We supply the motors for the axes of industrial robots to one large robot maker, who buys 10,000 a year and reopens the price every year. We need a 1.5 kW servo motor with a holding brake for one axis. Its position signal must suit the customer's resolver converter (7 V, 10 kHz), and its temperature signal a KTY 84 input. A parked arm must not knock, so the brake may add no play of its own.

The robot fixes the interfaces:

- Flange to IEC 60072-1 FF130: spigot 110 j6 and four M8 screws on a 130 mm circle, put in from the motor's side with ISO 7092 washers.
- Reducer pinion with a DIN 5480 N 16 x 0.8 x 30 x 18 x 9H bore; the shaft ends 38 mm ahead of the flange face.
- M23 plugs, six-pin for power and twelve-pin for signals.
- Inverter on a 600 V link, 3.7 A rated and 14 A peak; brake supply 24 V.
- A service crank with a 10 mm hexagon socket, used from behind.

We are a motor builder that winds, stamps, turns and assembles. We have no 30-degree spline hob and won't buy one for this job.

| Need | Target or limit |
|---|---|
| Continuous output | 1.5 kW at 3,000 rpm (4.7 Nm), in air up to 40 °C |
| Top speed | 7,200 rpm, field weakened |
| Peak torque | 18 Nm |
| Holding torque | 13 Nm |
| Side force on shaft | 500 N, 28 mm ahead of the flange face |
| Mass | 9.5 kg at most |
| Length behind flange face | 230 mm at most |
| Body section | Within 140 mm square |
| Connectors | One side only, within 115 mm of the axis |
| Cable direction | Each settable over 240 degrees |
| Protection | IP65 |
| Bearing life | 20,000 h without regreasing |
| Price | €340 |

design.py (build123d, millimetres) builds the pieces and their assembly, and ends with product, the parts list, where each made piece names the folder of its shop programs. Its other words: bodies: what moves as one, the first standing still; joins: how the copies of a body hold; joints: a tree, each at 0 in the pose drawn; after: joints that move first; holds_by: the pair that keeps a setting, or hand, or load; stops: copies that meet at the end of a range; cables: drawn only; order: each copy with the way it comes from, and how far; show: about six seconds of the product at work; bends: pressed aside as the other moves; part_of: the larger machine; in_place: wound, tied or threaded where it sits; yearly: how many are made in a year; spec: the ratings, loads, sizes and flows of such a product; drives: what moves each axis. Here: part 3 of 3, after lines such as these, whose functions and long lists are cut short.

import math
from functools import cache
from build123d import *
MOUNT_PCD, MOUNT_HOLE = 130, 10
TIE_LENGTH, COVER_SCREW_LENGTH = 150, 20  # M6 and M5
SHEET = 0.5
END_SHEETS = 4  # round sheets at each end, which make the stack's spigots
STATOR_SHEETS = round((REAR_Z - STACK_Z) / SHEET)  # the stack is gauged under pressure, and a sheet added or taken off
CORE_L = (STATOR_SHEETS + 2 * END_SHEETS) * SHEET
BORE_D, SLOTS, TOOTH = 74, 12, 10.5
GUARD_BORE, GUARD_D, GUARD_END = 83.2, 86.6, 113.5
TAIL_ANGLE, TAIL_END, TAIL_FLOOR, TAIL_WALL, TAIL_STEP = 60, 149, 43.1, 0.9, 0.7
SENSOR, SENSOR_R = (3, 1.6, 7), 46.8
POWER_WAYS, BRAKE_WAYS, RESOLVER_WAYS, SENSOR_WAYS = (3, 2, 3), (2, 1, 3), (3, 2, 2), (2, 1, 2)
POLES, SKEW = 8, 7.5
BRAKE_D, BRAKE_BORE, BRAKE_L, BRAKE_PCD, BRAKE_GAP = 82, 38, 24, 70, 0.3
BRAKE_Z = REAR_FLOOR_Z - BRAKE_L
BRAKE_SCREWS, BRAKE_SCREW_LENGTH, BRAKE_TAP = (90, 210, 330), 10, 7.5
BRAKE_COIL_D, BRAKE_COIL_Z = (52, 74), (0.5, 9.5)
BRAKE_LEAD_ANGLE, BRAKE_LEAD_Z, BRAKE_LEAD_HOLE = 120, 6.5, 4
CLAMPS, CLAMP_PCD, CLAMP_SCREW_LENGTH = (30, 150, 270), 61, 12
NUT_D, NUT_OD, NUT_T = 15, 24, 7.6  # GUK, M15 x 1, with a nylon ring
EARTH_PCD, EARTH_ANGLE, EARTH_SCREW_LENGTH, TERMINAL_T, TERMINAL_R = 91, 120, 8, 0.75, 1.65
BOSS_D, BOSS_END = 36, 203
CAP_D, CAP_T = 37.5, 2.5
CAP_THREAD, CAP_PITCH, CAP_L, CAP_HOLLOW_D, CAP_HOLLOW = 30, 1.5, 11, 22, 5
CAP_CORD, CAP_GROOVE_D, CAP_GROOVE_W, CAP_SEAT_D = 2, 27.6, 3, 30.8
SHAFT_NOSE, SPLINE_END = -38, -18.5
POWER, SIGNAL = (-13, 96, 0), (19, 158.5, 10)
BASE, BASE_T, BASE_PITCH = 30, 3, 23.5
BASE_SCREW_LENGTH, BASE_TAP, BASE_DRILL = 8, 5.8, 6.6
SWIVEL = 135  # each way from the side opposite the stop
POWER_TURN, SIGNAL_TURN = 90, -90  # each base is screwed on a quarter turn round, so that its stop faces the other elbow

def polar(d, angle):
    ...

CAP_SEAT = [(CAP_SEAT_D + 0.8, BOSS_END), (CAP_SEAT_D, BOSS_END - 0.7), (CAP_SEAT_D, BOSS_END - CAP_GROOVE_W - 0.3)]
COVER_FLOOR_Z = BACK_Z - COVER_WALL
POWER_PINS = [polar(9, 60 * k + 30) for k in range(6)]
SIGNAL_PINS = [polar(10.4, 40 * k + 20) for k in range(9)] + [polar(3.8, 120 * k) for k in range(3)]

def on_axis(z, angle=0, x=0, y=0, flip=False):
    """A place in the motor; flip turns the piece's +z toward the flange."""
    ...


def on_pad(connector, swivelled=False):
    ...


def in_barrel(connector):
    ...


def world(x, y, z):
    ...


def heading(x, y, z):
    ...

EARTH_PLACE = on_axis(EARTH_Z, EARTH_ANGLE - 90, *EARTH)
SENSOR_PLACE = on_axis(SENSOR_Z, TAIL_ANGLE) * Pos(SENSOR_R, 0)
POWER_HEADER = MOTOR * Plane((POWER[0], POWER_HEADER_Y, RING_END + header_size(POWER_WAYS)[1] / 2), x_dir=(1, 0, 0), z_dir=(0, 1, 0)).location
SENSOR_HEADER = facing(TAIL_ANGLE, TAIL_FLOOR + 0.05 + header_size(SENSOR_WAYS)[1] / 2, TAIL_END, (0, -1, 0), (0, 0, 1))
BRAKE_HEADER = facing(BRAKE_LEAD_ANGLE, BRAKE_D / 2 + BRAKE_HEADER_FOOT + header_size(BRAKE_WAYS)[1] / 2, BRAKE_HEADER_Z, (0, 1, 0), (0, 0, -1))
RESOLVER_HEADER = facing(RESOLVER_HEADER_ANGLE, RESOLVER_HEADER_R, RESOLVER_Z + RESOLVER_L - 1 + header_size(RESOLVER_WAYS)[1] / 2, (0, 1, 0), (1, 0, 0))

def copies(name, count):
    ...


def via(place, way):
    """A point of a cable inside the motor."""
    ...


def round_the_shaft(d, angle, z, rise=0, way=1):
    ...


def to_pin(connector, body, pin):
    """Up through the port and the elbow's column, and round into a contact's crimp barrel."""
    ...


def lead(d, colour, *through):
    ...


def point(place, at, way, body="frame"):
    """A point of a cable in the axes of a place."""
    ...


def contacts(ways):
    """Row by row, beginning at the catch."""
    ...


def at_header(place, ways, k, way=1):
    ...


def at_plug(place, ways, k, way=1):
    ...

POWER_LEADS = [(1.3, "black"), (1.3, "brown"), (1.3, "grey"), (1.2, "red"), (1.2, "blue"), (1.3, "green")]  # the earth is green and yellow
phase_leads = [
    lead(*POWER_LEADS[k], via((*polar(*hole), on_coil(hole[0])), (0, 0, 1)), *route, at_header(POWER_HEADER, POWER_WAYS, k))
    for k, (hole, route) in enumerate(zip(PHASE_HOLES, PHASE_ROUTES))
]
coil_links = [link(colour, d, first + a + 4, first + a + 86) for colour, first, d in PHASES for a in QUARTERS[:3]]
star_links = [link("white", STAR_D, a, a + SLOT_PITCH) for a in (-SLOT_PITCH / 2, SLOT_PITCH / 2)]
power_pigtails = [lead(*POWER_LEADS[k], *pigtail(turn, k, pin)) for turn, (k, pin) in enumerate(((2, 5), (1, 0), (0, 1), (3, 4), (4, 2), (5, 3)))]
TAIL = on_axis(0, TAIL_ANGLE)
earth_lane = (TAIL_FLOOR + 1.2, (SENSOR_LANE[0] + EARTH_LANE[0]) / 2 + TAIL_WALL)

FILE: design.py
earth_lead = lead(*POWER_LEADS[5], at_header(POWER_HEADER, POWER_WAYS, 5, -1), via((-4, 44.2, 102), (1, 0, 0.4)),
    point(TAIL, (earth_lane[0] + 4, earth_lane[1] + 1.5, 111), (0, -0.4, 1)), *[point(TAIL, (*earth_lane, z), (0, 0, 1)) for z in (128, TAIL_END)],
    round_the_shaft(EARTH_PCD, 78, TAIL_END + 6), *[point(EARTH_PLACE, (x, 0, TERMINAL_R), (-1, 0, 0)) for x in (12, 9)])
brake_leads = [
    lead(*POWER_LEADS[3 + k], at_header(POWER_HEADER, POWER_WAYS, 3 + k, -1), via((-15 + 3 * k, 43.5, 105), (0.3, -0.1, 1)),
        via((-18 + 3 * k, 42.5, 111), (-1, -0.4, 1)), at_plug(BRAKE_HEADER, BRAKE_WAYS, 1 - k, -1))
    for k in range(2)
]
brake_tails = [
    lead(1.2, colour, *[point(on_axis(BRAKE_Z + BRAKE_LEAD_Z, BRAKE_LEAD_ANGLE), (d / 2, side, 0), (1, 0, 0)) for d in (BRAKE_COIL_D[1], BRAKE_D)])
    for colour, side in (("red", 0.8), ("blue", -0.8))
]
resolver_leads = [
    lead(0.9, colour, at_plug(RESOLVER_HEADER, RESOLVER_WAYS, k), via((-7 - x, 43 + y, 170), (0, 0, -1)), via((5, 43 + y, 160 - x), (1, 0, 0)),
        *to_pin(SIGNAL, "signal elbow", SIGNAL_PINS[k]))
    for k, (colour, (x, y)) in enumerate(zip(("red", "black", "yellow", "blue", "white", "orange"), contacts(RESOLVER_WAYS)))
]
SENSOR_LEADS = [("brown", 1), ("grey", -1)]
sensor_leads = [
    lead(0.9, colour, point(SENSOR_PLACE, (0.8 * side, 0, SENSOR[2]), (0, 0, 1)), point(TAIL, (TAIL_FLOOR + 2, side, GUARD_END), (0, 0, 1)),
        at_header(SENSOR_HEADER, SENSOR_WAYS, k))
    for k, (colour, side) in enumerate(SENSOR_LEADS)
]
sensor_pigtails = [
    lead(0.9, colour, at_plug(SENSOR_HEADER, SENSOR_WAYS, k), via((22 - side, 35, 167), (0, -1, 0)), via((20.5 - side, 30, 162), (0, 0, -1)),
        via((19 - side, 35, 157), (0, 1, 0)),
        *to_pin(SIGNAL, "signal elbow", SIGNAL_PINS[6 + k]))
    for k, (colour, side) in enumerate(SENSOR_LEADS)
]

REAR, FRONT, UP = heading(0, 0, 1), heading(0, 0, -1), [0, 0, 1]
stator_sheets = copies("End lamination", END_SHEETS) + copies("Stator lamination", STATOR_SHEETS) + copies("End lamination", 2 * END_SHEETS)[END_SHEETS:]
rotor_sheets = copies("Rotor lamination", round(CORE_L / SHEET))
middle_sheet = stator_sheets[len(stator_sheets) // 2]
magnets = copies("Magnet", 2 * POLES)
rivets = copies("Brake rivet", 6)
brake_field = ["Brake body-1", "Brake pole-1", "Brake coil-1", "Brake magnet-1", "Brake header-1"]
brake_rotor = ["Brake hub-1", "Brake spring-1", "Brake armature-1", *rivets]
power_head = ["Power elbow-1", "Power mouth-1", "Power insert-1", *copies("Power pin", len(POWER_PINS))]
signal_head = ["Signal elbow-1", "Signal mouth-1", "Signal insert-1", *copies("Signal pin", len(SIGNAL_PINS))]
barrel_ways = [list(Plane(in_barrel(c)).z_dir) for c in (POWER, SIGNAL)]
power_swing, signal_swing = ([turn - c[2] + end for end in (-SWIVEL, SWIVEL)] for c, turn in ((POWER, POWER_TURN), (SIGNAL, SIGNAL_TURN)))


def put(names, way, travel):
    return {"put": names, "from": way, "travel": travel}


def plugged(name, place, ways, then):
    """A plug comes the way then, and goes straight into its header."""
    out = Plane(place).z_dir * (2 * ways[2] + 0.5)
    return {"put": [name], "path": [list(out), list(Vector(then) * 30)]}


def made(name, material, finish, **more):
    return {name: {"folder": name.lower().replace(" ", "_"), "material": material, "finish": finish, **more}}


def bought(name, material, finish, grams, **more):
    return {"bought": name, "material": material, "finish": finish, "grams": grams, **more}


def thread(male, d, pitch, start, end):
    return {"male": male, "d": d, "pitch": pitch, "from": list(start), "to": list(end)}


def connector_pieces(name, unit, pin_grams):
    return {
        f"{name} base": bought(unit, "zinc", BLACK, 24),
        f"{name} elbow": bought(unit, "zinc", BLACK, 70),
        f"{name} mouth": bought(unit, "brass", "nickel", 21),
        f"{name} insert": bought(unit, "PA6-GF30 V0", "grey plastic", 6),
        f"{name} pin": bought(unit, "brass", "gold", pin_grams),
    }


BLACK = "#26282d paint"
BRAKE = "permanent-magnet holding brake 13 N m, 24 V 19 W, bore 25"
RESOLVER = "hollow-shaft resolver 55 x 18, pilot 50, bore 17, 7 V 10 kHz"

product = {
    "name": "Robot axis servo motor, 1.5 kW",
    "yearly": 10000,
    "part_of": "industrial robot",
    "pieces": {
        **made("Front shield", "aluminium A380", BLACK),
        **made("Rear shield", "aluminium A380", BLACK, inside="aluminium"),
        **made("Resolver housing", "aluminium A380", BLACK, inside="aluminium"),
        **made("Cover", "aluminium A380", BLACK, inside="aluminium", threads=[thread(False, CAP_THREAD, CAP_PITCH, (0, 0, CAP_SEAT[-1][1]), (0, 0, COVER_FLOOR_Z))]),
        **made("Rear cap", "aluminium 6061-T6", BLACK, threads=[thread(True, CAP_THREAD, CAP_PITCH, (0, 0, -CAP_GROOVE_W), (0, 0, -CAP_L))]),
        **made("Cover gasket", "rubber FKM", "black rubber"),
        # The stack's outside is painted after assembly; its end faces stay bare, and the stack pins earth every sheet to both shields
        **made("Stator lamination", "electrical steel M400-50A", BLACK, inside="grey steel"),
        **made("End lamination", "electrical steel M400-50A", "grey steel"),
        **made("Rotor lamination", "electrical steel M400-50A", "grey steel"),
        **made("Slot liner", "PET", "white plastic"),
        **made("Slot wedge", "PPS-GF40", "#e6dcc0 plastic"),
        **made("Coil former", "PPS-GF40", "#e6dcc0 plastic"),
        **made("Lead guide", "PPS-GF40", "#e6dcc0 plastic"),
        **made("Shaft", "alloy steel 42CrMo4", "bright steel"),
        **made("Balancing ring", "aluminium 5052-H32", "aluminium"),
        **made("Bearing spacer", "free-cutting steel 11SMnPb30", "bright steel"),
        **made("Resolver clamp", "free-cutting steel 11SMnPb30", "zinc steel"),
        **made("Dust cap", "TPE", "#2b2b2b plastic"),
        "Coil": bought("enamelled copper winding wire 0.8 mm, class F, 62 turns", "copper", "copper", 45),
        "Magnet": bought("neodymium segment magnet N38UH, 25 x 26 x 3", "neodymium", "nickel", 11.7),
        "Bandage": bought("glass banding tape 26 x 0.3, resin-bonded", "glass fibre tape", "#d9cf9f plastic", 3.2),
        # Its own sleeve and the wall of its pocket are the two layers of protective separation from the winding
        "Temperature sensor": bought("temperature sensor KTY 84-130 in a polyester shrink sleeve, 4 kV", "PET", "white plastic", 0.2),
        "Stack pin": bought("slotted spring pin ISO 13337 8 x 55, light duty", "spring steel", "oiled spring steel", 7),
        "Dowel bush": bought("slotted dowel bush 8 x 6.5 x 8", "spring steel", "oiled spring steel", 1),
        "Front bearing inner": bought("deep-groove ball bearing 6206-2Z, 30 x 62 x 16", "bearing steel", "bright steel", 60),
        "Front bearing outer": bought("deep-groove ball bearing 6206-2Z, 30 x 62 x 16", "bearing steel", "bright steel", 140),
        "Rear bearing inner": bought("deep-groove ball bearing 6204-2Z, 20 x 47 x 14", "bearing steel", "bright steel", 30),
        "Rear bearing outer": bought("deep-groove ball bearing 6204-2Z, 20 x 47 x 14", "bearing steel", "bright steel", 80),
        "Wave washer": bought("wave spring washer for bearing 6206, 61.6 x 52.3 x 0.7, 120 N", "spring steel", "bright steel", 4.6, flexible=True),
        "Shaft seal": bought("rotary shaft seal 20 x 35 x 7, type A, FKM", "rubber FKM", "brown rubber", 10),
        "Shim": bought("shim ring 20 x 28 x 0.5, steel, DIN 988", "steel strip, cold rolled", "steel", 1.2),
        "Seat shim": bought("shim ring 37 x 47 x 0.5, steel, DIN 988", "steel strip, cold rolled", "steel", 2.6),
        "Hub shim": bought("shim ring 25 x 35 x 0.5, steel, DIN 988", "steel strip, cold rolled", "steel", 1.85),
        "Hub circlip": bought("shaft circlip DIN 471 25 x 1.2, groove 23.9 x 1.3", "spring steel", "blackened spring steel", 1.9, flexible=True),
        "Key": bought("parallel key DIN6885 A 8 x 7 x 18, steel C45", "steel C45", "bright steel", 7.1),
        "Resolver key": bought("parallel key DIN6885 A 4 x 4 x 10, steel C45", "steel C45", "bright steel", 1.1),
        "Brake body": bought(BRAKE, "mild steel S235", "zinc steel", 385,
            threads=[thread(False, 5, 0.8, (*polar(BRAKE_PCD, a), BRAKE_L), (*polar(BRAKE_PCD, a), BRAKE_L - BRAKE_TAP)) for a in BRAKE_SCREWS]),
        "Brake pole": bought(BRAKE, "mild steel S235", "zinc steel", 182),

        "Brake coil": bought(BRAKE, "copper, potted", "copper", 105),
        "Brake magnet": bought(BRAKE, "neodymium", "dark grey steel", 33),
        "Brake header": bought(BRAKE, "PA6-GF30 V0", "black plastic", 1.2),
        "Brake hub": bought(BRAKE, "aluminium 7075-T6", "aluminium", 72),
        "Brake spring": bought(BRAKE, "spring steel", "blackened spring steel", 13.8, flexible=True),
        "Brake armature": bought(BRAKE, "mild steel S235", "nitrided grey steel", 153),
        "Brake rivet": bought(BRAKE, "cold-heading steel C10C", "zinc steel", 1),
        "Resolver stator": bought(RESOLVER, "laminated steel", "bright steel", 115),
        "Resolver winding": bought(RESOLVER, "copper, potted", "copper", 15),
        "Resolver rotor": bought(RESOLVER, "laminated steel", "grey steel", 55),
        "Resolver header": bought(RESOLVER, "PA6-GF30 V0", "black plastic", 0.5),
        "Resolver nut": bought("self-locking slotted nut GUK M15x1, 24 x 7.6", "steel", "zinc steel", 11, threads=[thread(False, NUT_D, 1, (0, 0, 0), (0, 0, NUT_T))]),
        "Power header": bought("keyed crimp header, 2 x 3 pins, 3 mm pitch, 600 V 8.5 A, 150 C", "PA6-GF30 V0", "black plastic", 1.3),
        "Power plug": bought("keyed latching crimp plug, 2 x 3 ways, 3 mm pitch, 600 V 8.5 A, 150 C", "PA6-GF30 V0", "white plastic", 1.4),
        "Brake plug": bought("keyed latching crimp plug, 2 ways, 3 mm pitch, 600 V 8.5 A, 150 C", "PA6-GF30 V0", "white plastic", 0.6),
        "Sensor header": bought("keyed crimp header, 2 pins, 2 mm pitch, 250 V 3 A, 150 C", "PA6-GF30 V0", "black plastic", 0.2),
        "Sensor plug": bought("keyed latching crimp plug, 2 ways, 2 mm pitch, 250 V 3 A, 150 C", "PA6-GF30 V0", "white plastic", 0.2),
        "Resolver plug": bought("keyed latching crimp plug, 2 x 3 ways, 2 mm pitch, 250 V 3 A, 150 C", "PA6-GF30 V0", "white plastic", 0.5),
        "Earth lug": bought("crimp ring terminal M4, bare, 0.5-1.5 mm2", "copper, tinned", "tin", 0.6),
        "Earth washer": bought("spring lock washer M4, DIN 127 B, 4.1 x 7.6 x 0.9", "zinc steel", "zinc steel", 0.19),
        **connector_pieces("Power", "M23 swivel angled power socket, 6 pins, 630 V 28 A", 0.6),
        **connector_pieces("Signal", "M23 swivel angled signal socket, 12 pins, 160 V 7 A", 0.2),
        "Cap O ring": {"bought": "ORING 27x2"},
        "Housing O ring": {"bought": "ORING 101x1.5"},
        "Bearing O ring": {"bought": "ORING 61.5x1.5"},
        "Mouth O ring": {"bought": "ORING 21x1.5"},
        "Base O ring": {"bought": "ORING 21x1.5"},
        # Every screw but the earth's is set in medium thread-locker; flange sealant closes the stack's faces, round the tie holes too
        "Tie screw": {"bought": f"ISO4762 M6x{TIE_LENGTH}", "finish": BLACK},
        "Cover screw": {"bought": f"ISO4762 M5x{COVER_SCREW_LENGTH}", "finish": BLACK},
        "Brake screw": {"bought": f"ISO4762 M5x{BRAKE_SCREW_LENGTH}"},
        "Earth screw": {"bought": f"ISO4762 M4x{EARTH_SCREW_LENGTH}"},
        "Clamp screw": {"bought": f"ISO4762 M3x{CLAMP_SCREW_LENGTH}"},
        "Base screw": {"bought": f"ISO4762 M3x{BASE_SCREW_LENGTH}", "finish": "blackened steel"},
    },
    "bodies": {
        "frame": ["Front shield-1"],
        "rotor": ["Shaft-1", *rotor_sheets, *copies("Balancing ring", 2), *magnets, *copies("Bandage", 2), "Front bearing inner-1", "Rear bearing inner-1", "Key-1",
            "Brake hub-1", "Brake spring-1", *rivets[:3], "Hub shim-1", "Hub circlip-1", "Shim-1", "Bearing spacer-1", "Resolver key-1", "Resolver rotor-1", "Resolver nut-1"],
        "armature": ["Brake armature-1", *rivets[3:]],
        "power elbow": [*power_head, "Mouth O ring-1", "Dust cap-1"],
        "signal elbow": [*signal_head, "Mouth O ring-2", "Dust cap-2"],
    },
    "joins": [
        *[[a, b, "glue"] for sheets in (stator_sheets, rotor_sheets) for a, b in zip(sheets, sheets[1:])],  # bonding varnish, baked under pressure
        *[[name, middle_sheet, "press"] for name in copies("Stack pin", 2)],
        *[[name, middle_sheet, "glue"] for name in copies("Slot liner", SLOTS)],
        *[[a, b, "glue"] for a, b in zip(copies("Slot wedge", SLOTS), copies("Coil", SLOTS))],
        ["Coil former-1", stator_sheets[0], "glue"],
        ["Coil former-2", stator_sheets[-1], "glue"],
        *[[name, "Coil former-2", "tie"] for name in copies("Coil", SLOTS)],  # wound round its tooth and both formers
        # Epoxy holds the lead guide in the former's notches and the headers against their shoulders; a heat-conducting one beds the sensor and its pocket
        *[[name, "Lead guide-1", "glue"] for name in ("Coil former-2", "Temperature sensor-1", "Power header-1", "Sensor header-1")],
        *[[f"{name} plug-1", f"{name} header-1", "snap"] for name in ("Power", "Brake", "Sensor", "Resolver")],
        *[[name, "Shaft-1", "press"] for name in rotor_sheets],  # on a straight knurl, which is drawn plain
        *[[name, "Shaft-1", "press"] for name in ("Front bearing inner-1", "Rear bearing inner-1", "Brake hub-1", "Key-1", "Resolver key-1")],
        ["Balancing ring-1", rotor_sheets[0], "glue"],
        ["Balancing ring-2", rotor_sheets[-1], "glue"],
        *[[name, rotor_sheets[len(rotor_sheets) * (1 + 2 * (k // POLES)) // 4], "glue"] for k, name in enumerate(magnets)],
        *[[name, f"Bandage-{1 + k // POLES}", "glue"] for k, name in enumerate(magnets)],
        ["Shaft seal-1", "Front shield-1", "press"],  # its rubber rim is 0.2 larger when free, and is drawn as fitted
        *[[name, "Rear shield-1", "press"] for name in copies("Dowel bush", 2)],
        *[[name, "Resolver housing-1", "press"] for name in copies("Dowel bush", 4)[2:]],
        # Inside the bought units: the brake's coil is potted, and a connector's mouth and insert are fitted by its maker
        ["Brake coil-1", "Brake body-1", "glue"],
        *[[f"{name} mouth-1", f"{name} {part}-1", "press"] for name in ("Power", "Signal") for part in ("elbow", "insert")],
        *[["Resolver stator-1", name, "clamp"] for name in copies("Resolver clamp", len(CLAMPS))],  # they squeeze its collar once it is turned to zero
        ["Dust cap-1", "Power mouth-1", "press"],
        ["Dust cap-2", "Signal mouth-1", "press"],
    ],
    "joints": [
        {"name": "shaft", "type": "hinge", "on": "frame", "moves": "rotor", "at": world(0, 0, 0), "axis": FRONT, "after": {"brake": BRAKE_GAP}},
        # The armature hangs on the flat spring, which carries the torque without play and lifts it clear when the coil cancels the magnet's field
        {"name": "brake", "type": "slide", "on": "rotor", "moves": "armature", "at": world(0, 0, BRAKE_Z), "axis": FRONT, "range": [0, BRAKE_GAP],
            "holds_by": ["Brake armature-1", "Brake body-1"]},
        # Each elbow stays where it is set by the friction of the seal inside the unit, which is left undrawn
        {"name": "power swivel", "type": "hinge", "on": "frame", "moves": "power elbow", "at": list(on_pad(POWER).position), "axis": UP, "range": power_swing,
            "holds_by": ["Power elbow-1", "Power base-1"]},
        {"name": "signal swivel", "type": "hinge", "on": "frame", "moves": "signal elbow", "at": list(on_pad(SIGNAL).position), "axis": UP,
            "range": signal_swing, "holds_by": ["Signal elbow-1", "Signal base-1"]},
    ],
    "bends": [["Brake spring-1", name] for name in ("Brake armature-1", *rivets[3:])],
    "stops": [
        {"joint": "brake", "at": 0, "between": ["Brake armature-1", "Brake body-1"]},
        {"joint": "brake", "at": BRAKE_GAP, "between": ["Brake armature-1", "Brake spring-1"]},
        *[{"joint": f"{name.lower()} swivel", "at": at, "between": [f"{name} elbow-1", f"{name} base-1"]}
            for name, swing in (("Power", power_swing), ("Signal", signal_swing)) for at in swing],
    ],
    "drives": [{"joint": "shaft", "by": ["Coil-1", "Magnet-1"], "rated": 4.7, "peak": 18, "speed": 3000 * 6, "brake": True}],
    # Rails, all from the robot's controller:
    #   inverter on a 600 V link, 3.7 A rated and 14 A peak for a second: three power contacts, the power plug and 0.6 mm2 ETFE leads to U, V and W,
    #     four coils in series each, in star;
    #   brake output, 24 V 0.8 A: two power contacts, the power plug and the brake plug to the brake coil; the robot's stop circuit cuts inverter
    #     and 24 V, and the brake closes;
    #   protective earth: the sixth power contact, the power plug and a lead along the guide's tail to the lug on the rear shield;
    #   resolver converter, 7 V 10 kHz 50 mA: six signal contacts and the resolver plug to excitation, sine and cosine;
    #   temperature input, 2 mA: two signal contacts and the sensor plug to the KTY 84 between two coils.
    # Both sockets come wired, with their plugs on their leads; the plugs pass the ports.
    "cables": [*power_pigtails, *phase_leads, *coil_links, *star_links, earth_lead, *brake_leads, *brake_tails, *resolver_leads, *sensor_leads, *sensor_pigtails],
    "order": [
        {"group": "stator", "steps": [
            {"put": stator_sheets[:1]},
            *[put([name], REAR, 5) for name in stator_sheets[1:]],
            put(copies("Stack pin", 2), REAR, 60),
            put(copies("Slot liner", SLOTS), REAR, 60),
            put(["Coil former-1"], FRONT, 15),
            put(["Coil former-2"], REAR, 15),
            {"put": copies("Coil", SLOTS), "in_place": "wound"},
            put(copies("Slot wedge", SLOTS), REAR, 75),
            put(["Lead guide-1"], REAR, 10),
            put(["Temperature sensor-1"], REAR, 65),
            put(["Power header-1"], UP, 12),
            put(["Sensor header-1"], REAR, 10),
        ]},
        {"group": "core", "steps": [{"put": ["Balancing ring-1"]}, *[put([name], REAR, 5) for name in [*rotor_sheets, "Balancing ring-2"]]]},
        {"group": "rotor", "steps": [
            {"put": ["Shaft-1"]},
            put(["@core"], REAR, 175),
            *[put([name], heading(*polar(2, SKEW * (k // POLES) + 360 * k / POLES), 0), 10) for k, name in enumerate(magnets)],
            *[{"put": [name], "in_place": "wound"} for name in copies("Bandage", 2)],
            put(["Key-1"], UP, 15),
            put(brake_rotor, REAR, 100),
            put(["Hub shim-1"], REAR, 80),
            put(["Hub circlip-1"], REAR, 80),
            put(brake_field, REAR, 90),  # it clings to the armature; the step from its spigot to the shaft's shoulder gives the shim
            put(["Shim-1"], REAR, 65),
            put(["Rear bearing inner-1", "Rear bearing outer-1"], REAR, 65),  # the brake's gap now lies open to a feeler gauge
            put(["Front bearing inner-1", "Front bearing outer-1"], FRONT, 70),
        ]},
        {"group": "rear", "steps": [
            {"put": ["Rear shield-1"]},
            put(["Seat shim-1"], FRONT, 80),
            put(copies("Dowel bush", 2), REAR, 35),
            put(["Housing O ring-1"], REAR, 30),
        ]},
        {"group": "front", "steps": [{"put": ["Front shield-1"]}, put(["Wave washer-1"], REAR, 30), put(["Bearing O ring-1"], REAR, 20)]},
        {"put": ["@front"]},
        put(["@stator"], REAR, 20),
        put(["@rotor"], REAR, 190),  # between the centres of a press, the lower one guided in the seal's seat, so that the magnets cannot pull it aside
        plugged("Brake plug-1", BRAKE_HEADER, BRAKE_WAYS, heading(*polar(2, BRAKE_LEAD_ANGLE), 0)),
        put(["@rear"], REAR, 125),  # over two studs in the brake's holes; the guide's tail leads the earth lug through the window
        put(copies("Brake screw", 3), REAR, 65),
        put(["Earth lug-1"], REAR, 55),
        put(["Earth washer-1"], REAR, 55),
        put(["Earth screw-1"], REAR, 65),
        put(["Bearing spacer-1"], REAR, 50),
        {"put": ["Resolver key-1"], "path": [[0, 0, 3], list(Vector(REAR) * 40)]},
        put(["Resolver housing-1"], REAR, 60),
        put(copies("Tie screw", 4), REAR, 185),
        put(["Shaft seal-1"], FRONT, 50),
        put(["Resolver stator-1", "Resolver winding-1", "Resolver header-1", "Resolver rotor-1"], REAR, 45),
        put(["Resolver nut-1"], REAR, 25),
        put(copies("Resolver clamp", 3), REAR, 35),
        put(copies("Clamp screw", 3), REAR, 40),
        put(copies("Base O ring", 2), UP, 10),
        put(["Power plug-1"], UP, 20),
        put(["Power base-1", *power_head], UP, 45),
        put(["Signal base-1", *signal_head], UP, 45),
        put(copies("Base screw", 6), UP, 50),
        # the last two come in from the side, under the swivelled elbow
        *[{"put": [name], "path": [[0, 0, BASE_SCREW_LENGTH + 1], [side * BASE, 0, 0]]} for name, side in (("Base screw-7", -1), ("Base screw-8", 1))],
        put(["Sensor plug-1"], REAR, 55),
        plugged("Resolver plug-1", RESOLVER_HEADER, RESOLVER_WAYS, REAR),
        put(copies("Dowel bush", 4)[2:], REAR, 30),
        put(["Cover gasket-1"], REAR, 30),
        put(["Cover-1"], REAR, 30),
        put(copies("Cover screw", 4), REAR, 50),
        {"group": "cap", "steps": [{"put": ["Rear cap-1"]}, put(["Cap O ring-1"], FRONT, 15)]},
        put(["@cap"], REAR, 20),
        *[put([name], way, 25) for piece in ("Mouth O ring", "Dust cap") for name, way in zip(copies(piece, 2), barrel_ways)],
    ],
    "show": [
        {"move": {"power swivel": 90, "signal swivel": -100}, "seconds": 1},
        {"move": {"brake": BRAKE_GAP}, "seconds": 0.3},
        {"move": {"shaft": 1080}, "seconds": 2},
        {"move": {"shaft": 0}, "seconds": 2},
        {"move": {"brake": 0}, "seconds": 0.3},
        {"move": {"power swivel": 0, "signal swivel": 0}, "seconds": 1},
    ],
    "spec": {
        "grams": 8000,
        "size": [BOSS_END + CAP_T - SHAFT_NOSE, None, None],
        "mates": [["Front shield-1", f"PCD {MOUNT_PCD}"]],
        "volts": 400,
        "watts": 1500,
        "ip": 65,
        "loads": [{"joint": "shaft", "newton_metres": 18}, {"on": "Shaft-1", "newtons": 500, "way": [0, 0, -1], "at": world(0, 0, (SHAFT_NOSE + SPLINE_END) / 2)}],
    },
}
